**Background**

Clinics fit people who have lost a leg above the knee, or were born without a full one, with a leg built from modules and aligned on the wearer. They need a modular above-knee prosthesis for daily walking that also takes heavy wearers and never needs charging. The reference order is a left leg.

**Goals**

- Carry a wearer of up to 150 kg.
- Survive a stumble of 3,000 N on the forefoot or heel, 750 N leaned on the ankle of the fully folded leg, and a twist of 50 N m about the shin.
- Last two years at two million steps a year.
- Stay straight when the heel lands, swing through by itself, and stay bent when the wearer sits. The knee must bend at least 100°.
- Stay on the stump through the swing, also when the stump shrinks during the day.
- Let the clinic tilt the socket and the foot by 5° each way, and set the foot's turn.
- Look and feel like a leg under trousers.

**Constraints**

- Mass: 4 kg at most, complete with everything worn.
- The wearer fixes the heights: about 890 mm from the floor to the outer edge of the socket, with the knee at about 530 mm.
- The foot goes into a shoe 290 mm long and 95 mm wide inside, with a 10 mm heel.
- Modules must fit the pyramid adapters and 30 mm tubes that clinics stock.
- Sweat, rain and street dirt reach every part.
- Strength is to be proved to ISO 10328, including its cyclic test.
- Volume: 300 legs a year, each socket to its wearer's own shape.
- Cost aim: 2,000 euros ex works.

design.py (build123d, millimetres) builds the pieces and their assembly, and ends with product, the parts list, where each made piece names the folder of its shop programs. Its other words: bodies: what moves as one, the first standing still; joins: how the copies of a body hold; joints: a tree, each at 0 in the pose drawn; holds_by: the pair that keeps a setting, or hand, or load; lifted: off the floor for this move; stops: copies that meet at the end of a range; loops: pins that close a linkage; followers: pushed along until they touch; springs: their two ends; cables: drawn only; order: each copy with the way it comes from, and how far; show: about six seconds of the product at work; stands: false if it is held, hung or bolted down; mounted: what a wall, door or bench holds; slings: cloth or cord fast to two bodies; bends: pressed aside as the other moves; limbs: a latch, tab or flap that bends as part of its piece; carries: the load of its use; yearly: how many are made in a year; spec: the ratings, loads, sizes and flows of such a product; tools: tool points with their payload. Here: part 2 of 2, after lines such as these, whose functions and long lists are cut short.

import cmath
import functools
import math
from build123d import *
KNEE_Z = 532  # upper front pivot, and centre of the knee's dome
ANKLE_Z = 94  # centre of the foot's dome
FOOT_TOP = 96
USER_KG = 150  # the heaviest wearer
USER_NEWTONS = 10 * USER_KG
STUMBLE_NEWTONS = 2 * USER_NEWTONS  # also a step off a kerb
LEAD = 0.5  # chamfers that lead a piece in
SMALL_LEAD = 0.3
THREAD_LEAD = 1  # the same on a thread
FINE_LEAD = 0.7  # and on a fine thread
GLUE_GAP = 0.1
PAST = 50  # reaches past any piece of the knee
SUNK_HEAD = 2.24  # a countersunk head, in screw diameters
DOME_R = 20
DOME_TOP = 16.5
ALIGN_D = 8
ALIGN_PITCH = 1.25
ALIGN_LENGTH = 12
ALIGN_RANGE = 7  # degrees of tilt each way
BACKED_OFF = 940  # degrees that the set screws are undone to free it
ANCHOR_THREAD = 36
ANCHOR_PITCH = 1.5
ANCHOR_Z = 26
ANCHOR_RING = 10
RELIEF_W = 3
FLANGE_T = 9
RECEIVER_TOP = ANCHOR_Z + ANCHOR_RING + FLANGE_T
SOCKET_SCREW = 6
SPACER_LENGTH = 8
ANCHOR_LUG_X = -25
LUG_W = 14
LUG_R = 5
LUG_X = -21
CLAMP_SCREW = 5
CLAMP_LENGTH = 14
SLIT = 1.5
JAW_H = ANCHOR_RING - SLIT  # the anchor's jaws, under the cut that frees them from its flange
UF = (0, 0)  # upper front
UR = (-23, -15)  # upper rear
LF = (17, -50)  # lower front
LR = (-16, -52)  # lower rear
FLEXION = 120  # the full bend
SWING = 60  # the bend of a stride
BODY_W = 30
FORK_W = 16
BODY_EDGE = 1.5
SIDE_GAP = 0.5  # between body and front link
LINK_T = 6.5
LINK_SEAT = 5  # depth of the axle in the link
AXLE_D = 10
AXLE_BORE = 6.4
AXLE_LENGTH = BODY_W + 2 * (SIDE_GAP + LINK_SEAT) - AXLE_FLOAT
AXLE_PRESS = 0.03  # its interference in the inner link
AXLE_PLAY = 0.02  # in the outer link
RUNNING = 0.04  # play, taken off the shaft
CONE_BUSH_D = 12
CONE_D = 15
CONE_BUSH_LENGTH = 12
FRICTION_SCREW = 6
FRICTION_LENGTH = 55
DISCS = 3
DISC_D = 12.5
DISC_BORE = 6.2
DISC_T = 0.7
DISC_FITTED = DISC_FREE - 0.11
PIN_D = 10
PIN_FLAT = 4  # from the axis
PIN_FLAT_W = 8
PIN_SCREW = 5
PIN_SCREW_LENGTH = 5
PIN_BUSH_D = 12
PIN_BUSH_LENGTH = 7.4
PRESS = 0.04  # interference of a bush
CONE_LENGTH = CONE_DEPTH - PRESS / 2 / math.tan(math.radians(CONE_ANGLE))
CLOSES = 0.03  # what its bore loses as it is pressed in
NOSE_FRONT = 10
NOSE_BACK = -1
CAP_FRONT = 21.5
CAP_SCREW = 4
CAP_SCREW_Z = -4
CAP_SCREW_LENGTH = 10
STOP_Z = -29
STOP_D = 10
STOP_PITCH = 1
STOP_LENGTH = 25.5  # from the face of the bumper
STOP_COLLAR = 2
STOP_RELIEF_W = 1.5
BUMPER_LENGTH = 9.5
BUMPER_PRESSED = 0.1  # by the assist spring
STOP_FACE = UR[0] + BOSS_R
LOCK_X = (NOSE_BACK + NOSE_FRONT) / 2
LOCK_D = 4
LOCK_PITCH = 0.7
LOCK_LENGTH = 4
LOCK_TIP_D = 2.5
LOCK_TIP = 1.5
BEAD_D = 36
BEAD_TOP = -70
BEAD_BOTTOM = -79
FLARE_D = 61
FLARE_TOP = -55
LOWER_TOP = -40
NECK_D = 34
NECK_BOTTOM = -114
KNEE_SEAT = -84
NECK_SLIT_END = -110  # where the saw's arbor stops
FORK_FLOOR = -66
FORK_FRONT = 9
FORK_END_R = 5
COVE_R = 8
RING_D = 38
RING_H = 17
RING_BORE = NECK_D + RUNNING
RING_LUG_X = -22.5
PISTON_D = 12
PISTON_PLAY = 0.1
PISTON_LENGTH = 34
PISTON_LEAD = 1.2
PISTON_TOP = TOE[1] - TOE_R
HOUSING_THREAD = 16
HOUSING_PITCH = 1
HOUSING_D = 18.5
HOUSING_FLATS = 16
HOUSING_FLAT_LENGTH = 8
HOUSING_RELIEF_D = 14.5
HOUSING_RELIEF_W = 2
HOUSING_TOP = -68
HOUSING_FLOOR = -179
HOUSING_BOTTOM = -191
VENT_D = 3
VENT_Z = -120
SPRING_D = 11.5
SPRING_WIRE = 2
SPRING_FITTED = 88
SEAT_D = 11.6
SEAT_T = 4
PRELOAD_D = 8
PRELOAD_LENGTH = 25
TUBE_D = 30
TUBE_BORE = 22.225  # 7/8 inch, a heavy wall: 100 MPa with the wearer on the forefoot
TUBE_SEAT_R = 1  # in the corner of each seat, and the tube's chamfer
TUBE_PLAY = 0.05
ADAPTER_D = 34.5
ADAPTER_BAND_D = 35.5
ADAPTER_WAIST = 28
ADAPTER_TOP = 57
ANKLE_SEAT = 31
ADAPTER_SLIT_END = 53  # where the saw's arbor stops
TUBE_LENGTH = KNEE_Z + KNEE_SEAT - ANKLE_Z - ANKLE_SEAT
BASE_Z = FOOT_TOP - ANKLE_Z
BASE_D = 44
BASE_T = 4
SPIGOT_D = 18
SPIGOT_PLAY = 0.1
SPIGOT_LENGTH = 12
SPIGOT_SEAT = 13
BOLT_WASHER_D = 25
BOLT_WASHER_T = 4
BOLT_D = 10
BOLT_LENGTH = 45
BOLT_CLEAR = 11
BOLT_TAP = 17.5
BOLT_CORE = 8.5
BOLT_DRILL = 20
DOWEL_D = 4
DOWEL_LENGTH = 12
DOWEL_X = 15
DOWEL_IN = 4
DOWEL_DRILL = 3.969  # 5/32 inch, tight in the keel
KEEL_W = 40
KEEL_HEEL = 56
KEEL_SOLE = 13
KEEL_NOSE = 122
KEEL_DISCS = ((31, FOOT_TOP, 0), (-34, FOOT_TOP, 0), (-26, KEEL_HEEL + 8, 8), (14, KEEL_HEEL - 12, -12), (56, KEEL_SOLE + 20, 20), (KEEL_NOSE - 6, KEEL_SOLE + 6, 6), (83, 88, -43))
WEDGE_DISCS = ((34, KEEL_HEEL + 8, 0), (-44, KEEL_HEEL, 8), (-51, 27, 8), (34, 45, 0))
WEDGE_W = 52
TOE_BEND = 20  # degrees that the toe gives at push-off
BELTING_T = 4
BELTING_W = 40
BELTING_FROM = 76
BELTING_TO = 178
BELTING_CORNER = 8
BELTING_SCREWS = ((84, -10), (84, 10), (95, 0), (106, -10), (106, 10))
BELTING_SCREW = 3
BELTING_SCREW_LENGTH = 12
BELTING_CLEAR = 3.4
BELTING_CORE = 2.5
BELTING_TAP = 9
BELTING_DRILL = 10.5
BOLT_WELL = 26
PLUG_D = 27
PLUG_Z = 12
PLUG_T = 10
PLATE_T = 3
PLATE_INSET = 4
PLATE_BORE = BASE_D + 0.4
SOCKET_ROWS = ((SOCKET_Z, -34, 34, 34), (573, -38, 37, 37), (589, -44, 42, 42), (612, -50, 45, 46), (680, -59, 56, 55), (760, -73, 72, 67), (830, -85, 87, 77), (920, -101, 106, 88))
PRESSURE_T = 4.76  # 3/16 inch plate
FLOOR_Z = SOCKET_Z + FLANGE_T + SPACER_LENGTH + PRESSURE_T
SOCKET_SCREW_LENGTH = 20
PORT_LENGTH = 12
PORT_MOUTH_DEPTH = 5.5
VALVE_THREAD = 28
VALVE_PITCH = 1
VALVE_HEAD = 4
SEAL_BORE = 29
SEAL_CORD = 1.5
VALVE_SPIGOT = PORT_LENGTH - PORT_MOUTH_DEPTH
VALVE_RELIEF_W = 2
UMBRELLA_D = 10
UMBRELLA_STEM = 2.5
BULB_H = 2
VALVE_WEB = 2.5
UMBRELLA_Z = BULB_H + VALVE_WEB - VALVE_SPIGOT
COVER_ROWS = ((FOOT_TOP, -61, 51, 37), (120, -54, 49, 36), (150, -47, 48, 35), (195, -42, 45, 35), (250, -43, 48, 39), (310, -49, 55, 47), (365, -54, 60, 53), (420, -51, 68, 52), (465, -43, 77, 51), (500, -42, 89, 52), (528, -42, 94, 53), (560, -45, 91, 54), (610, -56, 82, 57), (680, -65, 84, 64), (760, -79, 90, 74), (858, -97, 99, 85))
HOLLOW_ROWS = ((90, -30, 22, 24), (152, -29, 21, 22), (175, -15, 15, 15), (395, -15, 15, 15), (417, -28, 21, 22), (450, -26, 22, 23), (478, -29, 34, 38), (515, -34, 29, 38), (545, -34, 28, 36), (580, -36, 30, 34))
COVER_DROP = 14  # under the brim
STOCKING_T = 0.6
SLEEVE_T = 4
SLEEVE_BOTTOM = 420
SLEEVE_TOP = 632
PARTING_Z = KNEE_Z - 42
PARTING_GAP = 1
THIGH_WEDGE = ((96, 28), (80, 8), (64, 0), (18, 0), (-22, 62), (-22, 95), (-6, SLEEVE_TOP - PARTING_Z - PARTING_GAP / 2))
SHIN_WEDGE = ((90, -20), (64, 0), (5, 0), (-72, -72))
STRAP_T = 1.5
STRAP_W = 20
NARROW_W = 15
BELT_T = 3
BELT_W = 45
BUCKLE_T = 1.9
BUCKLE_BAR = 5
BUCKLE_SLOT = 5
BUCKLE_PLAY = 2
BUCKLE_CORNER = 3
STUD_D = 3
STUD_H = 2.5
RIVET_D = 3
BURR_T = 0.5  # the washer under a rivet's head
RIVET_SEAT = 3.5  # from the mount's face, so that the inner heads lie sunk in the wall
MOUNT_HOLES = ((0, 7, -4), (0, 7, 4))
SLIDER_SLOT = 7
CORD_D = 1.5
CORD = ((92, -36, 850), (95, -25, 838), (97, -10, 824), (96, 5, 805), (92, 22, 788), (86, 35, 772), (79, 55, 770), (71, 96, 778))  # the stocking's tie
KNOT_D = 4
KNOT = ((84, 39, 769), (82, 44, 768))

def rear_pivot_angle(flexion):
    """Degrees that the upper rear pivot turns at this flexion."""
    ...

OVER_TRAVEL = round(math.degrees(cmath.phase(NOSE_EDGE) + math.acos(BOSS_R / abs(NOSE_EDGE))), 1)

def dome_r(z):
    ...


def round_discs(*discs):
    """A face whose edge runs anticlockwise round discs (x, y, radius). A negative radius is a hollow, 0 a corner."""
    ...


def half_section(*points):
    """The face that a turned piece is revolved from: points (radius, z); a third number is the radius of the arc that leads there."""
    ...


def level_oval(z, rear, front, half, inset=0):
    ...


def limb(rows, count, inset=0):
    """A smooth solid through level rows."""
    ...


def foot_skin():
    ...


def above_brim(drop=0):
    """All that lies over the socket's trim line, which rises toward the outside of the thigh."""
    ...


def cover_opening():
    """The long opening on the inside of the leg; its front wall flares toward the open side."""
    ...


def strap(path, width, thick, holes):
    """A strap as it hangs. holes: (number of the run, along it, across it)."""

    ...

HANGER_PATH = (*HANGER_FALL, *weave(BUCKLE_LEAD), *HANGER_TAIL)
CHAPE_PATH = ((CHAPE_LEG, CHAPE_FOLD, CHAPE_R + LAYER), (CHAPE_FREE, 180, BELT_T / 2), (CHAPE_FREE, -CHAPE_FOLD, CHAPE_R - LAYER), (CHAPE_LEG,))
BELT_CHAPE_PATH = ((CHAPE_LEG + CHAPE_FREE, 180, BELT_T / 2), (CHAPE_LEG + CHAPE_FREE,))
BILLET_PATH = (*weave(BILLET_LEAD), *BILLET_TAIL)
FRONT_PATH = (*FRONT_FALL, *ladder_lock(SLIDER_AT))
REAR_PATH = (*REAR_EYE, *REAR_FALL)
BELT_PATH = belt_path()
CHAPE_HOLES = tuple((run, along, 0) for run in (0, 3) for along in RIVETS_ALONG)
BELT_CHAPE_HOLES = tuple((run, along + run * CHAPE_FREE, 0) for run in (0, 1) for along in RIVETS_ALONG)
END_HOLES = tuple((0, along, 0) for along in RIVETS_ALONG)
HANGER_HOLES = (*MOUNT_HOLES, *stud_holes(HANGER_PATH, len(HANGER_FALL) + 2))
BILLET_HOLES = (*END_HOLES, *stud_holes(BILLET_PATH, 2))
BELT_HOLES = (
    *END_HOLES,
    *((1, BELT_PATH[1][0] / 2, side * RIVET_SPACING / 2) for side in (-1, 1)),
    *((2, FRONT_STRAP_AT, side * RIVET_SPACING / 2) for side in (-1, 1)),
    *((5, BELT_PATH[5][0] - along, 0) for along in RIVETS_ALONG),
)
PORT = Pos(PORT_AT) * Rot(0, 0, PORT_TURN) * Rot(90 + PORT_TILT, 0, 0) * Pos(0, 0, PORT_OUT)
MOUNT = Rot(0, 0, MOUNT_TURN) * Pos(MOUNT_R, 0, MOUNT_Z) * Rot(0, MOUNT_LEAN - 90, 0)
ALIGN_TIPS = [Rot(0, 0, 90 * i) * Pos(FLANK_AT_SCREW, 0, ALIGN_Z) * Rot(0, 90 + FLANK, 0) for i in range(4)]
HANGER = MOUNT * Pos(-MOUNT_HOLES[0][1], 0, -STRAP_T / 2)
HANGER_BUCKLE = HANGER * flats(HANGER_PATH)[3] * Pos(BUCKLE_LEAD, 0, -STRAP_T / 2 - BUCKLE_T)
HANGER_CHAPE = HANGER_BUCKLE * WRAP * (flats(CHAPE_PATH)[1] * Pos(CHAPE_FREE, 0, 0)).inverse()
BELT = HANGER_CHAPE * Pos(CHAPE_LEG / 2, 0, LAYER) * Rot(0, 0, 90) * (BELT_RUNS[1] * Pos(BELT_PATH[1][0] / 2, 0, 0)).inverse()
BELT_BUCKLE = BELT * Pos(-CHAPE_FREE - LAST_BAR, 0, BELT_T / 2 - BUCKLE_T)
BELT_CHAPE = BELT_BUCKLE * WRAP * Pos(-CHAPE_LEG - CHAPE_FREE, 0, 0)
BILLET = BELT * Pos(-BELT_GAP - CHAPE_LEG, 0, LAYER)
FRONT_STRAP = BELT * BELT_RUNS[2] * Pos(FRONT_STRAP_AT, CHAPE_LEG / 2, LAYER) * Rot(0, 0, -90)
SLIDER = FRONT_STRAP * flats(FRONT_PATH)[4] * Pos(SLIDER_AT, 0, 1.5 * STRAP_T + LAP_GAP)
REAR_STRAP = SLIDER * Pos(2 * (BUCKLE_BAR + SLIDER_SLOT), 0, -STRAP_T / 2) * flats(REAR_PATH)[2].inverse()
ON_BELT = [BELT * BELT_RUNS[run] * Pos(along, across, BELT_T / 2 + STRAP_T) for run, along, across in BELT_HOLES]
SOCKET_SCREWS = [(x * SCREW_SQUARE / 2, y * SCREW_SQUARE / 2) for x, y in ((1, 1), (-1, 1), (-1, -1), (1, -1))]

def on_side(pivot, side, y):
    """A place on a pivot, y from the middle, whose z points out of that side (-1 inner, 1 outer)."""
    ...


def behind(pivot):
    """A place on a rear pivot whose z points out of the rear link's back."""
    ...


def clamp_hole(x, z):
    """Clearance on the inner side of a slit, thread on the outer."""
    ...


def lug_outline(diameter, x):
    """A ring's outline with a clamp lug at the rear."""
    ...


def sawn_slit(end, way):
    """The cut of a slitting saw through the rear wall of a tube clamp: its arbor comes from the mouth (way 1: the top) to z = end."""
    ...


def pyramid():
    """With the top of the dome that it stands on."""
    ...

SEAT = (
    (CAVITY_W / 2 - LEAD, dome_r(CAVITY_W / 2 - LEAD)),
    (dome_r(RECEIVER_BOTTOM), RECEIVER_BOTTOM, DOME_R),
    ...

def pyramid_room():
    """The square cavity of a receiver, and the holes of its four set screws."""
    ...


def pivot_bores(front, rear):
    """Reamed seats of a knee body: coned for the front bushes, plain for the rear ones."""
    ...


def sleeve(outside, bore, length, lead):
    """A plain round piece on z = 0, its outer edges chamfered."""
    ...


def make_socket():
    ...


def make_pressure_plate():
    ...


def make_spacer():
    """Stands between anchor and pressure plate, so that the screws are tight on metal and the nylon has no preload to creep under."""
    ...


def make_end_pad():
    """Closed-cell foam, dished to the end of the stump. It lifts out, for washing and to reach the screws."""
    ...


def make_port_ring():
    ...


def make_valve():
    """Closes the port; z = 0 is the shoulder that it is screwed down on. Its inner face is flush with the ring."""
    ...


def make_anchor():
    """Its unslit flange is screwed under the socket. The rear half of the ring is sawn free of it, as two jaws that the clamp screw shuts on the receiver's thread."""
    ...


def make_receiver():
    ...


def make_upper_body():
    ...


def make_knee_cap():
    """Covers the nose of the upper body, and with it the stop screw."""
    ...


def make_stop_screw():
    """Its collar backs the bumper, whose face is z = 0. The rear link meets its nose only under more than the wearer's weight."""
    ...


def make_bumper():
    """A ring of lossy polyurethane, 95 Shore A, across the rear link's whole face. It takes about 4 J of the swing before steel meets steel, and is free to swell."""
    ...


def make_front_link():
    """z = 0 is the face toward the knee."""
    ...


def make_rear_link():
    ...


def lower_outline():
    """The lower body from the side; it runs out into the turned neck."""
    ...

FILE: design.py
def make_lower_body():
    neck, bead, bore, half = NECK_D / 2, BEAD_D / 2, TUBE_D / 2, BODY_W / 2
    with BuildPart() as slab:
        extrude(Plane.XZ * lower_outline(), half, both=True)
        fillet([edge for face in slab.faces().filter_by(Axis.Y) for edge in face.edges()], BODY_EDGE)
        with BuildPart():
            coves = round_discs(
                (half + COVE_R, FORK_FLOOR, -COVE_R), (half, FORK_FLOOR + LEAD, 0), (-half, FORK_FLOOR + LEAD, 0), (-half - COVE_R, FORK_FLOOR, -COVE_R),
                (-PAST, FORK_FLOOR - COVE_R, 0), (-PAST, NECK_BOTTOM - 1, 0), (PAST, NECK_BOTTOM - 1, 0), (PAST, FORK_FLOOR - COVE_R, 0),
            )
            extrude(Plane.YZ * coves, PAST, both=True)
            extrude(Plane.XZ * lower_outline(), PAST, both=True, mode=Mode.INTERSECT)
    with BuildPart() as body:
        revolve(half_section(
            (0, KNEE_SEAT), (bore - TUBE_SEAT_R, KNEE_SEAT), (bore, KNEE_SEAT - TUBE_SEAT_R, TUBE_SEAT_R), (bore, NECK_BOTTOM + LEAD), (bore + LEAD, NECK_BOTTOM), (neck - SMALL_LEAD, NECK_BOTTOM), (neck, NECK_BOTTOM + SMALL_LEAD),
            (neck, BEAD_BOTTOM - bead + neck), (bead, BEAD_BOTTOM), (bead, BEAD_TOP), (FLARE_D / 2, FLARE_TOP), (FLARE_D / 2, LOWER_TOP), (0, LOWER_TOP),
        ))
        add(slab.part, mode=Mode.INTERSECT)
        with BuildSketch(Plane.XY.offset(FORK_FLOOR)):
            with Locations((FORK_FRONT, 0)):
                RectangleRounded(FLARE_D, FORK_W, FORK_END_R, align=(Align.MAX, Align.CENTER))
        extrude(amount=PAST, mode=Mode.SUBTRACT)
        Hole(HOUSING_THREAD / 2)
        add(pivot_bores(LF, LR), mode=Mode.SUBTRACT)
        add(sawn_slit(NECK_SLIT_END, -1), mode=Mode.SUBTRACT)
    return body.part


def make_axle():
    """Its end at z = 0 is pressed into the inner link, so that it turns only in its two cone bushes. The screw through it draws the links onto them, which sets the friction of the swing."""
    bore, tight, journal = AXLE_BORE / 2, (AXLE_D + AXLE_PRESS) / 2, (AXLE_D - AXLE_PLAY) / 2
    with BuildPart() as axle:
        revolve(half_section(
            (bore, 0), (tight - SMALL_LEAD, 0), (tight, SMALL_LEAD), (tight, LINK_SEAT), (journal, LINK_SEAT), (journal, AXLE_LENGTH - SMALL_LEAD), (journal - SMALL_LEAD, AXLE_LENGTH), (bore, AXLE_LENGTH),
        ))
    return axle.part


def make_cone_bush():
    """z = 0 is the face of the knee body; the link presses on its raised end."""
    bore, body, end = (AXLE_D + CLOSES) / 2, (CONE_BUSH_D + PRESS) / 2, SIDE_GAP - CONE_BUSH_LENGTH
    with BuildPart() as bush:
        revolve(half_section((bore, end), (body - SMALL_LEAD, end), (body, end + SMALL_LEAD), (body, -CONE_LENGTH), (CONE_D / 2, 0), (CONE_D / 2, SIDE_GAP), (bore, SIDE_GAP)))
    return bush.part


def make_pin():
    """A set screw in the rear link bears on its flat."""
    with BuildPart() as pin:
        add(sleeve(PIN_D - RUNNING, 0, BODY_W, LEAD))
        with Locations((PIN_FLAT, 0, BODY_W / 2)):
            Box(PIN_D, PIN_D, PIN_FLAT_W, align=(Align.MIN, Align.CENTER, Align.CENTER), mode=Mode.SUBTRACT)
    return pin.part


def make_pin_bush():
    return sleeve(PIN_BUSH_D + PRESS, PIN_D + CLOSES, PIN_BUSH_LENGTH, SMALL_LEAD)


def make_spring_housing():
    thread, body, relief = HOUSING_THREAD / 2, HOUSING_D / 2, HOUSING_RELIEF_D / 2
    bore, screw = PISTON_D / 2, PRELOAD_D / 2
    point = (bore - screw) / math.tan(math.radians(59))
    with BuildPart() as housing:
        revolve(half_section(
            (screw, HOUSING_BOTTOM), (body - LEAD, HOUSING_BOTTOM), (body, HOUSING_BOTTOM + LEAD), (body, KNEE_SEAT), (relief, KNEE_SEAT), (relief, KNEE_SEAT + HOUSING_RELIEF_W),
            (thread, KNEE_SEAT + HOUSING_RELIEF_W), (thread, HOUSING_TOP - FINE_LEAD), (thread - FINE_LEAD, HOUSING_TOP), (bore + SMALL_LEAD, HOUSING_TOP), (bore, HOUSING_TOP - SMALL_LEAD),
            (bore, HOUSING_FLOOR), (screw, HOUSING_FLOOR - point),
        ))
        with Locations(*((side * (HOUSING_FLATS + 4) / 2, 0, HOUSING_BOTTOM) for side in (-1, 1))):
            Box(4, HOUSING_D, 2 * HOUSING_FLAT_LENGTH, mode=Mode.SUBTRACT)
        with Locations(on_side((0, VENT_Z), 1, HOUSING_D / 2)):
            Hole(VENT_D / 2, HOUSING_D / 2)
    return housing.part


def make_piston():
    return sleeve(PISTON_D - PISTON_PLAY, 0, PISTON_LENGTH, PISTON_LEAD)


def make_spring():
    """It is squeezed at every step: chrome-silicon wire, shot-peened and preset, greased in the bore that guides it."""
    return sleeve(SPRING_D, SPRING_D - 2 * SPRING_WIRE, SPRING_FITTED, 0)


def make_spring_seat():
    return sleeve(SEAT_D, 0, SEAT_T, SMALL_LEAD)


def make_clamp_ring():
    with BuildPart() as ring:
        extrude(lug_outline(RING_D, RING_LUG_X), RING_H)
        with Locations((0, 0, RING_H)):
            CounterSinkHole(RING_BORE / 2, RING_BORE / 2 + LEAD, RING_H, 90)
        Box(RING_D, SLIT, 2 * RING_D, align=(Align.MAX, Align.CENTER, Align.CENTER), mode=Mode.SUBTRACT)
        add(clamp_hole(RING_LUG_X, RING_H / 2), mode=Mode.SUBTRACT)
    return ring.part


# ---------------------------------------------------------------- Shank and foot


def make_tube():
    return sleeve(TUBE_D - TUBE_PLAY, TUBE_BORE, TUBE_LENGTH, TUBE_SEAT_R)


def make_ankle_adapter():
    body, band, bore, lug_z = ADAPTER_D / 2, ADAPTER_BAND_D / 2, TUBE_D / 2, ADAPTER_TOP - LUG_R
    with BuildPart() as adapter:
        extrude(Pos(0, 0, lug_z) * lug_outline(ADAPTER_BAND_D, LUG_X), LUG_R, both=True)
        extrude(Plane.XZ * round_discs((LUG_X, lug_z, LUG_R), (30, lug_z, LUG_R)), 30, both=True, mode=Mode.INTERSECT)
        Hole(bore)
        revolve(half_section(*SEAT, (body, ADAPTER_WAIST), (body, lug_z - LUG_R), (bore, lug_z - LUG_R), (bore, ANKLE_SEAT + TUBE_SEAT_R), (bore - TUBE_SEAT_R, ANKLE_SEAT, TUBE_SEAT_R), (SEAT[0][0], ANKLE_SEAT)))
        with Locations((0, 0, ADAPTER_TOP - LEAD / 2)):
            Cone(bore, bore + LEAD, LEAD, mode=Mode.SUBTRACT)
        add(pyramid_room(), mode=Mode.SUBTRACT)
        add(sawn_slit(ADAPTER_SLIT_END, 1), mode=Mode.SUBTRACT)
        add(clamp_hole(LUG_X, lug_z), mode=Mode.SUBTRACT)
    return adapter.part


def make_foot_pyramid():
    base, spigot, top, end = BASE_D / 2, (SPIGOT_D - SPIGOT_PLAY) / 2, BASE_Z + BASE_T, BASE_Z - SPIGOT_LENGTH
    with BuildPart() as adapter:
        revolve(half_section((0, end), (spigot - THREAD_LEAD, end), (spigot, end + THREAD_LEAD), (spigot, BASE_Z), (base, BASE_Z), (base, top - LEAD), (base - LEAD, top), (dome_r(top), top), (dome_r(DOME_TOP), DOME_TOP, -DOME_R), (0, DOME_TOP)))
        add(pyramid())
        with Locations((0, 0, end)):
            Hole(BOLT_D / 2, BOLT_TAP)
            Hole(BOLT_CORE / 2, BOLT_DRILL)
        with Locations((DOWEL_X, 0, BASE_Z)):
            Hole(DOWEL_D / 2, DOWEL_IN + 1)
    return adapter.part


def keel_outline():
    return round_discs(*KEEL_DISCS)


def make_keel():
    with BuildPart() as keel:
        extrude(Plane.XZ * keel_outline(), KEEL_W / 2, both=True)
        with Locations((0, 0, FOOT_TOP)):
            CounterBoreHole(BOLT_CLEAR / 2, SPIGOT_D / 2, SPIGOT_SEAT)
        with Locations((DOWEL_X, 0, FOOT_TOP)):
            Hole(DOWEL_DRILL / 2, DOWEL_LENGTH - DOWEL_IN)
        with Locations(*((x, y, KEEL_SOLE) for x, y in BELTING_SCREWS)):
            Hole(BELTING_SCREW / 2, BELTING_TAP)
            Hole(BELTING_CORE / 2, BELTING_DRILL)
    return keel.part


def belting_outline():
    with BuildSketch() as outline:
        with Locations(((BELTING_FROM + BELTING_TO) / 2, 0)):
            RectangleRounded(BELTING_TO - BELTING_FROM, BELTING_W, BELTING_CORNER)
    return outline.sketch


def make_belting():
    """Four-ply canvas belting: it springs the toe, and keeps the keel's nose from cutting through the sole."""
    with BuildPart() as belting:
        extrude(belting_outline(), BELTING_T)
        with Locations(*BELTING_SCREWS):
            Hole(BELTING_CLEAR / 2)
    return belting.part


def wedge_outline():
    """It lies against the keel."""
    return (round_discs(*WEDGE_DISCS) - keel_outline()).face()


def make_heel_wedge():
    """Closed-cell polyurethane, softer than the foot and firm enough to stand the pour."""
    with BuildPart() as wedge:
        extrude(Plane.XZ * wedge_outline(), WEDGE_W / 2, both=True)
        Hole(BOLT_WELL / 2)
    return wedge.part


def foot_inserts():
    """The room of what the foot is moulded round."""
    with BuildPart() as room:
        extrude(Plane.XZ * keel_outline(), KEEL_W / 2, both=True)
        extrude(Plane.XZ * wedge_outline(), WEDGE_W / 2, both=True)
        extrude(Pos(0, 0, KEEL_SOLE) * belting_outline(), -BELTING_T)
    return room.part


def make_foot():
    """Self-skinning polyurethane foam, poured cold round keel, belting and wedge."""
    with BuildPart() as foot:
        add(foot_skin())
        add(foot_inserts(), mode=Mode.SUBTRACT)
        Hole(BOLT_WELL / 2, KEEL_HEEL)
    return foot.part


def make_sole_plug():
    return sleeve(PLUG_D, 0, PLUG_T, 0)


def plate_outline(gap=0):
    return Face(level_oval(0, *COVER_ROWS[0][1:], PLATE_INSET - gap))


def make_connection_plate():
    with BuildPart() as plate:
        extrude(plate_outline(), PLATE_T, dir=(0, 0, 1))
        Hole(PLATE_BORE / 2)
    return plate.part


def trimmed_cover(skin, *hollows):
    """A layer of the cover, with its opening and its upper edge."""
    with BuildPart() as cover:
        add(skin)
        for hollow in hollows:
            add(hollow, mode=Mode.SUBTRACT)
        add(cover_opening(), mode=Mode.SUBTRACT)
        add(above_brim(COVER_DROP), mode=Mode.SUBTRACT)
    return cover.part


def foam_zone(wedge, way):
    """What lies over (way 1) or under the foam's parting."""
    z = PARTING_Z + way * PARTING_GAP / 2
    with BuildPart() as zone:
        with BuildSketch(Plane.XZ):
            Polygon(*[(200, z + wedge[0][1]), *((x, z + dz) for x, dz in wedge), (-200, z + wedge[-1][1]), (-200, z + way * 500), (200, z + way * 500)][::-way], align=None)
        extrude(amount=200, both=True)
    return zone.part


@functools.cache
def foam_core():
    """The outside of the two foams, with the rebate that the knee sleeve lies in."""
    with BuildPart() as core:
        add(limb(COVER_ROWS, 40, STOCKING_T))
        with BuildPart(mode=Mode.SUBTRACT):
            with Locations((0, 0, (SLEEVE_BOTTOM + SLEEVE_TOP) / 2)):
                Box(300, 300, SLEEVE_TOP - SLEEVE_BOTTOM)
            add(limb(COVER_ROWS, 40, STOCKING_T + SLEEVE_T), mode=Mode.SUBTRACT)
    return core.part


def socket_room():
    return limb(SOCKET_ROWS, 36, -GLUE_GAP)


def skeleton_room():
    return limb(HOLLOW_ROWS, 60)


@functools.cache
def foam():
    return trimmed_cover(foam_core(), socket_room(), skeleton_room())


def make_thigh_foam():
    with BuildPart() as cover:
        add(foam())
        add(foam_zone(THIGH_WEDGE, 1), mode=Mode.INTERSECT)
    return cover.part


def make_shin_foam():
    with BuildPart() as cover:
        add(foam())
        add(foam_zone(SHIN_WEDGE, -1), mode=Mode.INTERSECT)
        extrude(Pos(0, 0, FOOT_TOP) * plate_outline(GLUE_GAP), PLATE_T, dir=(0, 0, 1), mode=Mode.SUBTRACT)
    return cover.part


def make_stocking():
    """A knitted tube, with the knee sleeve cemented inside it; the opening is cut and hemmed on the leg.
    The sleeve holds the leg's shape behind the knee and keeps the knit out of the linkage. Stretched over the bent knee, it helps to start the shank forward."""
    return trimmed_cover(limb(COVER_ROWS, 40), foam_core())


# ---------------------------------------------------------------- Suspension


def ladder(slots, slot, width):
    """A flat frame of bars for a strap of that width; it begins at x = 0."""
    pitch = BUCKLE_BAR + slot
    with BuildPart() as buckle:
        with BuildSketch():
            RectangleRounded(slots * pitch + BUCKLE_BAR, width + BUCKLE_PLAY + 2 * BUCKLE_BAR, BUCKLE_CORNER, align=(Align.MIN, Align.CENTER))
            with Locations(*((BUCKLE_BAR + slot / 2 + i * pitch, 0) for i in range(slots))):
                RectangleRounded(slot, width + BUCKLE_PLAY, BUCKLE_PLAY / 2, mode=Mode.SUBTRACT)
        extrude(amount=BUCKLE_T)
    return buckle.part


def make_buckle():
    return ladder(3, BUCKLE_SLOT, STRAP_W)


def make_stud():
    """Stands on the buckle's second bar, in one of the strap's holes."""
    r = STUD_D / 2
    with BuildPart() as stud:
        revolve(half_section((0, 0), (r, 0), (r, STUD_H - LEAD), (r - LEAD, STUD_H), (0, STUD_H)))
    return stud.part


def make_slider():
    return ladder(2, SLIDER_SLOT, NARROW_W)


def make_hanger():
    return strap(HANGER_PATH, STRAP_W, STRAP_T, HANGER_HOLES)


def make_hanger_chape():
    return strap(CHAPE_PATH, STRAP_W, STRAP_T, CHAPE_HOLES)


def make_belt():
    return strap(BELT_PATH, BELT_W, BELT_T, BELT_HOLES)


def make_belt_chape():
    return strap(BELT_CHAPE_PATH, STRAP_W, STRAP_T, BELT_CHAPE_HOLES)


def make_billet():
    return strap(BILLET_PATH, STRAP_W, STRAP_T, BILLET_HOLES)


def make_front_strap():
    return strap(FRONT_PATH, NARROW_W, STRAP_T, END_HOLES)


def make_rear_strap():
    return strap(REAR_PATH, NARROW_W, STRAP_T, ())


# ---------------------------------------------------------------- Standard parts


def socket_screw(d, length, head, top, key, depth):
    """A screw whose shank points to -z. head: its half section above the shank; the hexagon is sunk from z = top."""
    with BuildPart() as screw:
        revolve(half_section((0, -length), (d / 2 - 0.6, -length), (d / 2, 0.6 - length), *head, (0, top)))
        with BuildSketch(Plane.XY.offset(top)):
            RegularPolygon(key / 2, 6, major_radius=False)
        extrude(amount=-depth, mode=Mode.SUBTRACT)
    return screw.part


def cap_screw(d, length, across, key):
    return socket_screw(d, length, ((d / 2, 0), (across / 2, 0), (across / 2, 0.9 * d), (across / 2 - 0.1 * d, d)), d, key, 0.55 * d)


def set_screw(d, length):
    return socket_screw(d, length, ((d / 2, 0),), 0, d / 2, 0.39 * min(length, 1.5 * d))


def sunk_screw(d, length, key):
    return socket_screw(d, length, ((d / 2, -0.62 * d), (SUNK_HEAD * d / 2, 0)), 0, key, 0.44 * d)


def make_friction_screw():
    return socket_screw(FRICTION_SCREW, FRICTION_LENGTH, ((3, 0), (5.25, 0), (5.25, 0.5), (2.4, 3.3, -5)), 3.3, 4, 2)


def make_stop_lock():
    """A set screw whose nylon tip bears on the stop screw's thread."""
    with BuildPart() as screw:
        add(set_screw(LOCK_D, LOCK_LENGTH))
        with Locations((0, 0, -LOCK_LENGTH)):
            Cylinder(LOCK_TIP_D / 2, LOCK_TIP, align=(Align.CENTER, Align.CENTER, Align.MAX))
    return screw.part


def make_lock_nut():
    with BuildPart() as nut:
        with BuildSketch():
            RegularPolygon(5, 6, major_radius=False)
        extrude(amount=5.2)
        revolve(half_section((0, 5.2), (4.7, 5.2), (4, 7), (0, 7)))
        Hole(FRICTION_SCREW / 2)
    return nut.part


def make_disc_spring():
    """As fitted; its outer edge stands on z = 0."""
    inner, outer = DISC_BORE / 2, DISC_D / 2
    with BuildPart() as disc:
        revolve(half_section((outer, 0), (outer, DISC_T), (inner, DISC_FITTED), (inner, DISC_FITTED - DISC_T)))
    return disc.part


def make_thin_nut():
    with BuildPart() as nut:
        with BuildSketch():
            RegularPolygon(6.5, 6, major_radius=False)
        extrude(amount=4)
        Hole(PRELOAD_D / 2)
    return nut.part


def make_rivet(grip):
    r = RIVET_D / 2
    with BuildPart() as rivet:
        revolve(half_section((0, -grip - 1.8), (2.6, -grip, -2.8), (r, -grip), (r, 0), (2.6, 0), (0, 1.8, -2.8)))
    return rivet.part


def make_umbrella():
    """The valve's one-way rubber disc, with the bulb that keeps it in."""
    stem = UMBRELLA_STEM / 2
    with BuildPart() as umbrella:
        revolve(half_section((0, -VALVE_WEB - BULB_H), (stem - 0.5, -VALVE_WEB - BULB_H), (stem + 0.6, -VALVE_WEB), (stem, -VALVE_WEB), (stem, 0), (UMBRELLA_D / 2, 0), (UMBRELLA_D / 2, 0.4), (0, 1.5, -12)))
    return umbrella.part

if __name__ == "__main__":
    knee, ankle, floor = Pos(0, 0, KNEE_Z), Pos(0, 0, ANKLE_Z), Pos(0, 0, FLOOR_Z)
    link_y = BODY_W / 2 + SIDE_GAP
    link_way = (LF[0] - UF[0], 0, LF[1] - UF[1])
    stop = knee * Pos(STOP_FACE - BUMPER_PRESSED, 0, STOP_Z) * Rot(0, 90, 0)
    spring_z = PISTON_TOP - PISTON_LENGTH - SPRING_FITTED
    valve = PORT * Pos(0, 0, -PORT_MOUTH_DEPTH)
    down = Rot(180, 0, 0)
    stacked = [Pos(0, 0, (i + i % 2) * DISC_FITTED) * Rot(180 * (i % 2), 0, 0) for i in range(DISCS)]

    align_screw, clamp_screw = set_screw(ALIGN_D, ALIGN_LENGTH), cap_screw(CLAMP_SCREW, CLAMP_LENGTH, 8.5, 4)
    socket_bolt, pin_screw = sunk_screw(SOCKET_SCREW, SOCKET_SCREW_LENGTH, 4), set_screw(PIN_SCREW, PIN_SCREW_LENGTH)
    front_link, axle, cone_bush, pin, pin_bush = make_front_link(), make_axle(), make_cone_bush(), make_pin(), make_pin_bush()
    friction_screw, disc_spring, lock_nut, belting_screw, buckle = make_friction_screw(), make_disc_spring(), make_lock_nut(), sunk_screw(BELTING_SCREW, BELTING_SCREW_LENGTH, 2), make_buckle()
    spacer, stud, burr = make_spacer(), make_stud(), sleeve(7, 3.2, BURR_T, 0)
    socket_rivet, chape_rivet, strap_rivet = make_rivet(RIVET_SEAT + STRAP_T + BURR_T), make_rivet(BELT_T + 2 * STRAP_T), make_rivet(BELT_T + STRAP_T)

    assembly = Compound(children=[
        Location() * make_socket(),  # Socket-1
        floor * Pos(0, 0, -PRESSURE_T) * make_pressure_plate(),  # Pressure plate-1
        *[floor * Pos(x, y, 0) * socket_bolt for x, y in SOCKET_SCREWS],  # Socket screw
        *[floor * Pos(x, y, -PRESSURE_T - SPACER_LENGTH) * spacer for x, y in SOCKET_SCREWS],  # Spacer
        floor * make_end_pad(),  # End pad-1
        PORT * make_port_ring(),  # Port ring-1
        valve * make_valve(),  # Valve-1
        valve * Pos(0, 0, VALVE_HEAD / 2) * Torus((SEAL_BORE + SEAL_CORD) / 2, SEAL_CORD / 2),  # Valve seal-1
        valve * Pos(0, 0, UMBRELLA_Z) * make_umbrella(),  # Umbrella-1
        knee * Pos(0, 0, ANCHOR_Z) * make_anchor(),  # Anchor-1
        knee * on_side((ANCHOR_LUG_X, ANCHOR_Z + JAW_H / 2), -1, LUG_W / 2) * clamp_screw,  # Clamp screw-1
        knee * make_receiver(),  # Receiver-1
        *[knee * tip * Pos(0, 0, ALIGN_LENGTH) * align_screw for tip in ALIGN_TIPS],  # Alignment screw
        knee * make_upper_body(),  # Upper knee body-1
        knee * make_knee_cap(),  # Knee cap-1
        knee * Pos(CAP_FRONT, 0, CAP_SCREW_Z) * Rot(0, 90, 0) * sunk_screw(CAP_SCREW, CAP_SCREW_LENGTH, 2.5),  # Cap screw-1
        stop * make_stop_screw(),  # Stop screw-1
        stop * make_bumper(),  # Bumper-1
        knee * on_side((LOCK_X, STOP_Z), -1, STOP_D / 2 + LOCK_TIP + LOCK_LENGTH) * make_stop_lock(),  # Stop lock-1
        *[knee * Location(Plane((UF[0], side * link_y, UF[1]), link_way, (0, side, 0))) * front_link for side in (-1, 1)],  # Front link
        *[knee * on_side(pivot, 1, -link_y - LINK_SEAT) * axle for pivot in (UF, LF)],  # Axle
        *[knee * on_side(pivot, side, BODY_W / 2) * cone_bush for pivot in (UF, LF) for side in (-1, 1)],  # Cone bush
        *[knee * on_side(pivot, -1, link_y + LINK_T) * friction_screw for pivot in (UF, LF)],  # Friction screw
        *[knee * on_side(pivot, 1, link_y + LINK_T) * place * disc_spring for pivot in (UF, LF) for place in stacked],  # Disc spring
        *[knee * on_side(pivot, 1, link_y + LINK_T + DISCS * DISC_FITTED) * lock_nut for pivot in (UF, LF)],  # Lock nut
        knee * make_rear_link(),  # Rear link-1
        *[knee * behind(pivot) * Rot(90, 0, 90) * Pos(0, 0, -BODY_W / 2) * pin for pivot in (UR, LR)],  # Pin
        *[knee * on_side(pivot, side, BODY_W / 2 - PIN_BUSH_LENGTH) * pin_bush for pivot in (UR, LR) for side in (-1, 1)],  # Pin bush
        *[knee * behind(pivot) * Pos(0, 0, PIN_FLAT + PIN_SCREW_LENGTH) * pin_screw for pivot in (UR, LR)],  # Pin screw
        knee * make_lower_body(),  # Lower knee body-1
        knee * make_spring_housing(),  # Spring housing-1
        knee * Pos(0, 0, PISTON_TOP - PISTON_LENGTH) * make_piston(),  # Piston-1
        knee * Pos(0, 0, spring_z) * make_spring(),  # Spring-1
        knee * Pos(0, 0, spring_z - SEAT_T) * make_spring_seat(),  # Spring seat-1
        knee * Pos(0, 0, spring_z - SEAT_T - PRELOAD_LENGTH) * down * set_screw(PRELOAD_D, PRELOAD_LENGTH),  # Preload screw-1
        knee * Pos(0, 0, HOUSING_BOTTOM) * down * make_thin_nut(),  # Preload nut-1
        knee * Pos(0, 0, NECK_BOTTOM) * make_clamp_ring(),  # Clamp ring-1
        knee * on_side((RING_LUG_X, NECK_BOTTOM + RING_H / 2), -1, LUG_W / 2) * clamp_screw,  # Clamp screw-2
        ankle * Pos(0, 0, ANKLE_SEAT) * make_tube(),  # Tube-1
        ankle * make_ankle_adapter(),  # Ankle adapter-1
        ankle * on_side((LUG_X, ADAPTER_TOP - LUG_R), -1, LUG_W / 2) * clamp_screw,  # Clamp screw-3
        *[ankle * tip * Pos(0, 0, ALIGN_LENGTH) * align_screw for tip in ALIGN_TIPS],  # Alignment screw
        ankle * make_foot_pyramid(),  # Foot pyramid-1
        Pos(DOWEL_X, 0, FOOT_TOP + DOWEL_IN - DOWEL_LENGTH) * sleeve(DOWEL_D, 0, DOWEL_LENGTH, SMALL_LEAD),  # Dowel-1
        Pos(0, 0, KEEL_HEEL) * down * sleeve(BOLT_WASHER_D, 10.5, BOLT_WASHER_T, 0),  # Foot washer-1
        Pos(0, 0, KEEL_HEEL - BOLT_WASHER_T) * down * cap_screw(BOLT_D, BOLT_LENGTH, 16, 8),  # Foot bolt-1
        Location() * make_keel(),  # Keel-1
        Pos(0, 0, KEEL_SOLE - BELTING_T) * make_belting(),  # Toe belting-1
        *[Pos(x, y, KEEL_SOLE - BELTING_T) * down * belting_screw for x, y in BELTING_SCREWS],  # Belting screw
        Location() * make_heel_wedge(),  # Heel wedge-1
        Location() * make_foot(),  # Foot-1
        Pos(0, 0, PLUG_Z) * make_sole_plug(),  # Sole plug-1
        Pos(0, 0, FOOT_TOP) * make_connection_plate(),  # Connection plate-1
        Location() * make_thigh_foam(),  # Thigh foam-1
        Location() * make_shin_foam(),  # Shin foam-1
        Location() * make_stocking(),  # Stocking-1
        HANGER * make_hanger(),  # Hanger-1
        *[MOUNT * Pos(0, across, -STRAP_T) * down * burr for _, _, across in MOUNT_HOLES],  # Rivet washer
        *[MOUNT * Pos(0, across, -STRAP_T - BURR_T) * down * socket_rivet for _, _, across in MOUNT_HOLES],  # Socket rivet
        *[place * buckle for place in (HANGER_BUCKLE, BELT_BUCKLE)],  # Buckle
        *[place * Pos(1.5 * BUCKLE_BAR + BUCKLE_SLOT, 0, 0) * down * stud for place in (HANGER_BUCKLE, BELT_BUCKLE)],  # Buckle stud
        HANGER_CHAPE * make_hanger_chape(),  # Hanger chape-1
        BELT * make_belt(),  # Belt-1
        BELT_CHAPE * make_belt_chape(),  # Belt chape-1
        BILLET * make_billet(),  # Billet-1
        FRONT_STRAP * make_front_strap(),  # Front strap-1
        SLIDER * make_slider(),  # Slider-1
        REAR_STRAP * make_rear_strap(),  # Rear strap-1
        *[place * chape_rivet for place in ON_BELT[:4]],  # Chape rivet
        *[place * strap_rivet for place in ON_BELT[4:]],  # Strap rivet
    ])

TITANIUM = {"material": "titanium grade 2", "finish": "titanium"}
STEEL = {"material": "stainless steel 420", "finish": "stainless steel"}
BRIGHT = {"finish": "stainless steel"}
LEATHER = {"material": "leather", "finish": "#f4efe4 leather"}


def copies(name, *numbers):
    return [f"{name}-{n}" for n in numbers]


def at_knee(x, z):
    return [x, 0, KNEE_Z + z]


def knee_at(flexion):
    return round(rear_pivot_angle(flexion), 1)


def put(names, way=None, travel=40):
    """A step of assembly; the way is a vector, or a place whose z it comes from."""
    names = [names] if isinstance(names, str) else names
    if way is None:
        return {"put": names}
    return {"put": names, "from": list(Plane(way).z_dir if isinstance(way, Location) else way), "travel": travel}


def alignment(name, on, moves, receiver, z, first, pyramid_copy):
    """A pyramid adapter: it tilts on its dome once its four set screws are backed off."""
    tips = [Plane(Pos(0, 0, z) * tip) for tip in ALIGN_TIPS]
    names, tilt = [f"alignment screw {first + i}" for i in range(len(tips))], [-ALIGN_RANGE, ALIGN_RANGE]
    screws = [
        {"name": screw, "type": "screw", "on": receiver, "moves": screw, "at": list(tip.origin), "axis": list(tip.z_dir), "pitch": ALIGN_PITCH, "range": [0, 11 * 360], "comes_out": True}
        for screw, tip in zip(names, tips)
    ]
    # The square pyramid doesn't turn about its axis: that range is only its play between the loose screws
    ball = {
        "name": name, "type": "ball", "on": on, "moves": moves, "at": [0, 0, z], "axis": [0, 0, 1], "range": {"tilt": tilt, "lean": tilt, "turn": [-3, 3]},
        "after": dict.fromkeys(names, BACKED_OFF), "holds_by": [f"Alignment screw-{first}", pyramid_copy], "lifted": True,
    }
    return [ball, *screws]


def thread(male, d, pitch, z0, z1):
    return [{"male": male, "d": d, "pitch": pitch, "from": [0, 0, z0], "to": [0, 0, z1]}]


def cord(d, points):
    ways = [Vector(points[min(i + 1, len(points) - 1)]) - Vector(points[max(i - 1, 0)]) for i in range(len(points))]
    return {"d": d, "finish": "white fabric", "through": [["thigh", list(point), list(way)] for point, way in zip(points, ways)]}


def threaded(name):
    return {"put": [name], "in_place": "threaded"}


UP, DOWN, INNER, OUTER, FRONT, REAR = (0, 0, 1), (0, 0, -1), (0, -1, 0), (0, 1, 0), (1, 0, 0), (-1, 0, 0)

product = {
    "name": "Modular above-knee prosthesis",
    "yearly": 300,
    "pieces": {
        "Socket": {"folder": "socket", "material": "PA12", "finish": "#f8ece0 plastic", "inside": "#5a3c38 plastic"},
        "Pressure plate": {"folder": "pressure_plate", "material": "aluminium 6061-T6", "finish": "aluminium"},
        "Socket screw": {"bought": "ISO10642 M6x20", **BRIGHT},
        "Spacer": {"folder": "spacer", "material": "stainless steel 303", "finish": "stainless steel"},
        "End pad": {"folder": "end_pad", "material": "foam", "finish": "#5a3c38 foam"},
        "Port ring": {"folder": "port_ring", "material": "ABS", "finish": "#ecd6c4 plastic", "threads": thread(False, VALVE_THREAD, VALVE_PITCH, -PORT_MOUTH_DEPTH, -PORT_LENGTH)},
        "Valve": {"folder": "valve", "material": "acetal (POM)", "finish": "#4a3234 plastic", "threads": thread(True, VALVE_THREAD, VALVE_PITCH, -VALVE_RELIEF_W, -VALVE_SPIGOT)},
        "Valve seal": {"bought": "ORING 29x1.5", "material": "silicone", "finish": "#4a3234 rubber"},
        "Umbrella": {"bought": "umbrella valve 10 mm", "material": "silicone", "finish": "#4a3234 rubber"},
        "Anchor": {"folder": "anchor", **TITANIUM, "threads": thread(False, ANCHOR_THREAD, ANCHOR_PITCH, 0, ANCHOR_RING + FLANGE_T)},
        "Clamp screw": {"bought": "ISO4762 M5x14", **BRIGHT},
        "Receiver": {"folder": "receiver", **STEEL, "threads": thread(True, ANCHOR_THREAD, ANCHOR_PITCH, ANCHOR_Z + RELIEF_W, RECEIVER_TOP)},
        "Alignment screw": {"bought": "ISO4026 M8x12", **BRIGHT},
        "Upper knee body": {"folder": "upper_body", **STEEL, "threads": [{"male": False, "d": STOP_D, "pitch": STOP_PITCH, "from": [NOSE_FRONT, 0, STOP_Z], "to": [NOSE_BACK, 0, STOP_Z]}]},
        "Knee cap": {"folder": "knee_cap", "material": "PA12", "finish": "#fbf3ec plastic"},
        "Cap screw": {"bought": "ISO10642 M4x10", **BRIGHT},
        "Stop screw": {"folder": "stop_screw", **STEEL, "threads": thread(True, STOP_D, STOP_PITCH, BUMPER_LENGTH + STOP_COLLAR + STOP_RELIEF_W, STOP_LENGTH)},
        "Bumper": {"folder": "bumper", "material": "TPU", "finish": "black rubber"},
        "Stop lock": {"bought": "set screw M4x4 with nylon tip", "material": "stainless steel 304", **BRIGHT, "threads": thread(True, LOCK_D, LOCK_PITCH, 0, -LOCK_LENGTH)},
        "Front link": {"folder": "front_link", **STEEL},
        "Axle": {"folder": "axle", "material": "stainless steel 420", "finish": "stainless steel"},
        "Cone bush": {"folder": "cone_bush", "material": "phosphor bronze", "finish": "bronze"},
        "Friction screw": {"bought": "ISO7380 M6x55", **BRIGHT},
        "Disc spring": {"bought": "disc spring DIN 2093 A12.5 (12.5 x 6.2 x 0.7, free height 1)", "material": "stainless spring steel 301", **BRIGHT},
        "Lock nut": {"bought": "ISO7040 M6", **BRIGHT},
        "Rear link": {"folder": "rear_link", **STEEL},
        "Pin": {"folder": "pin", "material": "stainless steel 420", "finish": "stainless steel"},
        "Pin bush": {"folder": "pin_bush", "material": "phosphor bronze", "finish": "bronze"},
        "Pin screw": {"bought": "ISO4026 M5x5", **BRIGHT},
        "Lower knee body": {"folder": "lower_body", **STEEL, "threads": thread(False, HOUSING_THREAD, HOUSING_PITCH, KNEE_SEAT, FORK_FLOOR)},
        "Spring housing": {"folder": "spring_housing", "material": "aluminium 6061-T6", "finish": "aluminium", "threads": thread(True, HOUSING_THREAD, HOUSING_PITCH, KNEE_SEAT + HOUSING_RELIEF_W, HOUSING_TOP)},
        "Piston": {"folder": "piston", "material": "acetal (POM)", "finish": "black plastic"},
        "Spring": {"folder": "spring", "material": "spring steel", "finish": "steel"},
        "Spring seat": {"folder": "spring_seat", "material": "stainless steel 303", "finish": "stainless steel"},
        "Preload screw": {"bought": "ISO4026 M8x25", **BRIGHT},
        "Preload nut": {"bought": "ISO4035 M8", **BRIGHT},
        "Clamp ring": {"folder": "clamp_ring", "material": "aluminium 7075-T6", "finish": "#c4ecf0 anodised aluminium"},
        "Tube": {"folder": "tube", "material": "aluminium 7075-T6", "finish": "#e8c494 anodised aluminium"},
        "Ankle adapter": {"folder": "ankle_adapter", **STEEL},
        "Foot pyramid": {"folder": "foot_pyramid", **STEEL},
        "Dowel": {"bought": "ISO2338 4x12", **BRIGHT},
        "Foot washer": {"bought": "heavy washer DIN 7349 M10", "material": "stainless steel 304", **BRIGHT},
        "Foot bolt": {"bought": "ISO4762 M10x45", **BRIGHT},  # in A4-80
        "Keel": {"folder": "keel", "material": "phenolic laminate", "finish": "#7a4a28 plastic"},
        "Toe belting": {"folder": "toe_belting", "material": "fabric", "finish": "#b8a888 fabric"},
        "Belting screw": {"bought": "ISO10642 M3x12", **BRIGHT},
        "Heel wedge": {"folder": "heel_wedge", "material": "foam", "finish": "#efe2c4 foam"},
        "Foot": {"folder": "foot", "material": "foam", "finish": "#e2c096 rubber"},
        "Sole plug": {"folder": "sole_plug", "material": "rubber NR", "finish": "#dfbd92 rubber"},
        "Connection plate": {"folder": "connection_plate", "material": "ABS", "finish": "#e6c69a plastic"},
        "Thigh foam": {"folder": "thigh_foam", "material": "foam", "finish": "#f0cfa2 foam"},
        "Shin foam": {"folder": "shin_foam", "material": "foam", "finish": "#f0cfa2 foam"},
        "Stocking": {"bought": "cosmetic above-knee stocking, knitted nylon, over a knee sleeve of 4 mm stretch foam", "material": "fabric", "finish": "#ecc99c fabric"},
        "Hanger": {"folder": "hanger", **LEATHER},
        "Rivet washer": {"bought": "ISO7089 M3", **BRIGHT},
        "Socket rivet": {"bought": "RIVET 3x5.5", **BRIGHT},
        "Buckle": {"folder": "buckle", "material": "stainless steel 304", "finish": "stainless steel"},
        "Buckle stud": {"folder": "buckle_stud", "material": "stainless steel 304", "finish": "stainless steel"},
        "Hanger chape": {"folder": "hanger_chape", **LEATHER},
        "Belt": {"folder": "belt", "material": "leather", "finish": "#f0e2cc leather"},
        "Belt chape": {"folder": "belt_chape", **LEATHER},
        "Billet": {"folder": "billet", **LEATHER},
        "Front strap": {"folder": "front_strap", **LEATHER},
        "Slider": {"folder": "slider", "material": "acetal (POM)", "finish": "white plastic"},
        "Rear strap": {"folder": "rear_strap", **LEATHER},
        "Chape rivet": {"bought": "RIVET 3x6", **BRIGHT},
        "Strap rivet": {"bought": "RIVET 3x4.5", **BRIGHT},
    },
    "bodies": {
        "upper knee": ["Upper knee body-1", *copies("Cone bush", 1, 2), *copies("Pin bush", 1, 2), "Knee cap-1", "Cap screw-1", "Stop screw-1", "Bumper-1", "Stop lock-1"],
        "thigh": [
            "Socket-1", "Pressure plate-1", *copies("Socket screw", 1, 2, 3, 4), *copies("Spacer", 1, 2, 3, 4), "End pad-1", "Port ring-1", "Valve-1", "Valve seal-1", "Umbrella-1", "Anchor-1", "Clamp screw-1", "Receiver-1", "Thigh foam-1",
            "Hanger-1", "Hanger chape-1", "Belt-1", "Belt chape-1", "Billet-1", "Front strap-1", "Rear strap-1", "Slider-1", *copies("Buckle", 1, 2),
            *copies("Buckle stud", 1, 2), *copies("Rivet washer", 1, 2), *copies("Socket rivet", 1, 2), *copies("Chape rivet", 1, 2, 3, 4), *copies("Strap rivet", 1, 2, 3, 4),
        ],
        "rear link": ["Rear link-1", *copies("Pin", 1, 2), *copies("Pin screw", 1, 2)],
        "front links": [copy for name in ("Front link", "Axle", "Friction screw", "Lock nut") for copy in copies(name, 1, 2)] + copies("Disc spring", *range(1, 2 * DISCS + 1)),
        "lower knee": ["Lower knee body-1", *copies("Cone bush", 3, 4), *copies("Pin bush", 3, 4), "Spring housing-1", "Spring-1", "Spring seat-1", "Preload screw-1", "Preload nut-1", "Clamp ring-1", "Clamp screw-2"],
        "shank": ["Tube-1", "Clamp screw-3", "Ankle adapter-1", "Shin foam-1", "Stocking-1"],
        "foot": ["Foot pyramid-1", "Dowel-1", "Foot washer-1", "Foot bolt-1", "Keel-1", "Toe belting-1", *copies("Belting screw", 1, 2, 3, 4, 5), "Heel wedge-1", "Foot-1", "Sole plug-1", "Connection plate-1"],
        "piston": ["Piston-1"],
        **{f"alignment screw {n}": [f"Alignment screw-{n}"] for n in range(1, 9)},
    },
    # Every screw that carries weight is set with thread locker once the leg is aligned
    "joins": [
        ["Port ring-1", "Socket-1", "glue"],
        ["End pad-1", "Socket-1", "press"],
        ["Pressure plate-1", "Socket-1", "glue"], ["Anchor-1", "Socket-1", "glue"],  # bedded in epoxy; with sealant under the screws' heads, this shuts the floor against air
        ["Thigh foam-1", "Socket-1", "glue"], ["Shin foam-1", "Tube-1", "glue"],  # tacked with contact cement, and peeled off for service
        ["Stocking-1", "Thigh foam-1", "glue"], ["Stocking-1", "Shin foam-1", "glue"],  # only along its hems and the ends of the knee sleeve: elsewhere it slides and stretches
        ["Connection plate-1", "Keel-1", "glue"],
        ["Pin bush-1", "Upper knee body-1", "press"], ["Pin bush-2", "Upper knee body-1", "press"],
        ["Pin bush-3", "Lower knee body-1", "press"], ["Pin bush-4", "Lower knee body-1", "press"],
        ["Cone bush-1", "Upper knee body-1", "press"], ["Cone bush-2", "Upper knee body-1", "press"],
        ["Cone bush-3", "Lower knee body-1", "press"], ["Cone bush-4", "Lower knee body-1", "press"],
        ["Axle-1", "Front link-1", "press"], ["Axle-2", "Front link-1", "press"],
        ["Bumper-1", "Stop screw-1", "press"],
        ["Clamp ring-1", "Lower knee body-1", "clamp"], ["Ankle adapter-1", "Tube-1", "clamp"],
        *[["Foot-1", insert, "overmould"] for insert in ("Keel-1", "Toe belting-1", "Heel wedge-1")],
        ["Heel wedge-1", "Keel-1", "glue"], ["Sole plug-1", "Foot-1", "press"],
        ["Buckle stud-1", "Buckle-1", "weld"], ["Buckle stud-2", "Buckle-2", "weld"],
        ["Rear strap-1", "Belt-1", "sew"],
        ["Rear strap-1", "Slider-1", "sew"],  # the strap is sewn to itself, round the slider's bar
    ],
    "joints": [
        # The knee has one freedom. It is worked at its upper rear pivot, which turns further than the shank does. At 0 it rests on the bumper.
        {"name": "knee", "type": "hinge", "on": "upper knee", "moves": "rear link", "at": at_knee(*UR), "axis": [0, 1, 0], "range": [-OVER_TRAVEL, knee_at(FLEXION)], "lifted": True},
        {"name": "lower rear pivot", "type": "hinge", "on": "rear link", "moves": "lower knee", "at": at_knee(*LR), "axis": [0, 1, 0]},
        {"name": "upper front pivot", "type": "hinge", "on": "upper knee", "moves": "front links", "at": at_knee(*UF), "axis": [0, 1, 0]},
        {"name": "assist", "type": "slide", "on": "lower knee", "moves": "piston", "at": at_knee(0, PISTON_TOP), "axis": [0, 0, 1], "range": [-15, 2]},
        # With its clamp undone the tube turns all round; it is set at 5 to 7 degrees
        {"name": "toe-out", "type": "hinge", "on": "lower knee", "moves": "shank", "at": at_knee(0, (KNEE_SEAT + NECK_BOTTOM) / 2), "axis": [0, 0, 1], "holds_by": ["Lower knee body-1", "Tube-1"], "lifted": True},
        *alignment("socket alignment", "upper knee", "thigh", "thigh", KNEE_Z, 1, "Upper knee body-1"),
        *alignment("ankle alignment", "shank", "foot", "shank", ANKLE_Z, 5, "Foot pyramid-1"),
    ],
    "loops": [{"between": ["front links", "lower knee"], "at": at_knee(*LF), "axis": [0, 1, 0]}],
    "followers": [{"joint": "assist", "between": ["Piston-1", "Rear link-1"], "toward": 1}],
    "springs": [{"copy": "Spring-1", "from": ["lower knee", at_knee(0, PISTON_TOP - PISTON_LENGTH - SPRING_FITTED)], "to": ["piston", at_knee(0, PISTON_TOP - PISTON_LENGTH)]}],
    "stops": [{"joint": "knee", "at": -OVER_TRAVEL, "between": ["Rear link-1", "Stop screw-1"]}, {"joint": "knee", "at": knee_at(FLEXION), "between": ["Rear link-1", "Upper knee body-1"]}],
    "limbs": [{"name": "toe", "of": "Foot-1", "box": [[KEEL_NOSE + 4, -60, -5], [215, 60, 60]], "at": [KEEL_NOSE + 4, 0, KEEL_SOLE], "axis": [0, -1, 0], "range": [0, TOE_BEND]}],
    "slings": [["Stocking-1", "thigh", "shank"]],  # it stretches over the knee, and stops nothing
    "bends": [["Bumper-1", "Rear link-1"], *(["Stocking-1", copy] for copy in ("Upper knee body-1", *copies("Alignment screw", 1, 2, 4)))],  # the stocking gathers in the hollow of the fully bent knee
    "order": [
        put("Socket-1"),
        put("Port ring-1", PORT),
        {"group": "valve", "steps": [put("Valve-1"), put("Valve seal-1", PORT), put("Umbrella-1", PORT)]}, put("@valve", PORT),
        put("Anchor-1", DOWN), put(copies("Spacer", 1, 2, 3, 4), UP, 320), put("Pressure plate-1", UP, 320), put(copies("Socket screw", 1, 2, 3, 4), UP, 320), put("End pad-1", UP, 320),
        put("Receiver-1", DOWN), put("Clamp screw-1", INNER),
        {"group": "knee", "steps": [
            put("Upper knee body-1"), put(["Pin bush-1", "Cone bush-1"], INNER), put(["Pin bush-2", "Cone bush-2"], OUTER),
            {"group": "stop", "steps": [put("Stop screw-1"), put("Bumper-1", REAR)]}, put("@stop", REAR, 50), put("Stop lock-1", INNER),
            put("Rear link-1", REAR), put("Pin-1", INNER), put("Pin screw-1", behind(UR)),
            {"group": "lower body", "steps": [put("Lower knee body-1"), put(["Pin bush-3", "Cone bush-3"], INNER), put(["Pin bush-4", "Cone bush-4"], OUTER)]}, put("@lower body", DOWN),
            put("Pin-2", INNER), put("Pin screw-2", behind(LR)),
            put("Knee cap-1", FRONT), put("Cap screw-1", FRONT),
            {"group": "inner link", "steps": [put("Front link-1"), put(copies("Axle", 1, 2), OUTER)]}, put("@inner link", INNER, 50), put("Front link-2", OUTER),
            put(copies("Friction screw", 1, 2), INNER, 70), *[put(copies("Disc spring", n, n + DISCS), OUTER) for n in range(1, DISCS + 1)], put(copies("Lock nut", 1, 2), OUTER),
            {"group": "assist", "steps": [put("Spring housing-1"), put("Preload screw-1", DOWN), put("Preload nut-1", DOWN), put("Spring seat-1", UP, 120), put("Spring-1", UP, 120), put("Piston-1", UP)]}, put("@assist", DOWN, 110),
            put("Clamp ring-1", DOWN, 110), put("Tube-1", DOWN, 130), put("Clamp screw-2", INNER),
        ]}, put("@knee", DOWN),
        *[put(f"Alignment screw-{i + 1}", tip) for i, tip in enumerate(ALIGN_TIPS)],
        put("Thigh foam-1", DOWN, 760), put("Shin foam-1", DOWN, 400),
        threaded("Stocking-1"),  # pulled on from the ankle
        {"group": "foot", "steps": [
            put("Keel-1"), put("Toe belting-1", DOWN), put(copies("Belting screw", 1, 2, 3, 4, 5), DOWN), put("Heel wedge-1", DOWN, 60),
            put("Foot-1", DOWN, 100),  # moulded round these, not slid on
            put("Dowel-1", UP), put("Foot pyramid-1", UP), put("Foot washer-1", DOWN, 60), put("Foot bolt-1", DOWN, 110), put("Sole plug-1", DOWN), put("Connection plate-1", UP),
            put("Ankle adapter-1", UP), *[put(f"Alignment screw-{i + 5}", tip) for i, tip in enumerate(ALIGN_TIPS)],
        ]}, put("@foot", DOWN, 70), put("Clamp screw-3", INNER, 50),
        {"group": "suspension", "steps": [
            put("Buckle-1"), put("Buckle stud-1", HANGER_BUCKLE * Rot(180, 0, 0)), threaded("Hanger chape-1"), threaded("Belt-1"), threaded("Hanger-1"),
            {"group": "belt buckle", "steps": [put("Buckle-2"), put("Buckle stud-2", BELT_BUCKLE * Rot(180, 0, 0)), threaded("Belt chape-1")]}, put("@belt buckle", BELT * Rot(0, -90, 0), 50), threaded("Billet-1"),
            {"group": "front strap", "steps": [put("Slider-1"), threaded("Front strap-1")]}, put("@front strap", FRONT_STRAP), threaded("Rear strap-1"),
            *[put(name, place) for name, place in zip(copies("Chape rivet", 1, 2, 3, 4) + copies("Strap rivet", 1, 2, 3, 4), ON_BELT)],
        ]}, put("@suspension", MOUNT * Rot(180, 0, 0)), put(copies("Rivet washer", 1, 2), MOUNT * Rot(180, 0, 0)), put(copies("Socket rivet", 1, 2), MOUNT * Rot(180, 0, 0)),
    ],
    # The leg is passive: it has no motor, sensor or supply. Its one cord ties the stocking's top to the hanger.
    "cables": [cord(CORD_D, CORD), cord(KNOT_D, KNOT)],
    "show": [
        *2 * [{"move": {"toe": TOE_BEND - 2, "knee": knee_at(8)}, "seconds": 0.4}, {"move": {"toe": 0, "knee": knee_at(SWING)}, "seconds": 0.6}, {"move": {"knee": 0}, "seconds": 0.7}],
        {"move": {"knee": knee_at(FLEXION - 5)}, "seconds": 1.4}, {"move": {"knee": 0}, "seconds": 1.2},
    ],
    "carries": [{"on": ["Keel-1"], "newtons": USER_NEWTONS, "way": [0, 0, 1]}],
    "tools": [{"on": "Socket-1", "at": [0, 0, FLOOR_Z], "payload_kg": USER_KG}],
    "spec": {"grams": 4000, "size": [None, None, 890], "loads": [
        *({"on": "Keel-1", "newtons": STUMBLE_NEWTONS, "way": [0, 0, 1], "at": at} for at in ([KEEL_NOSE - 6, 0, KEEL_SOLE], [-26, 0, KEEL_HEEL])),
        {"joint": "knee", "newtons": 250},
    ]},
    "stands": False,
    "mounted": ["Socket-1"],  # worn: the stump holds it, by suction and the belt
}
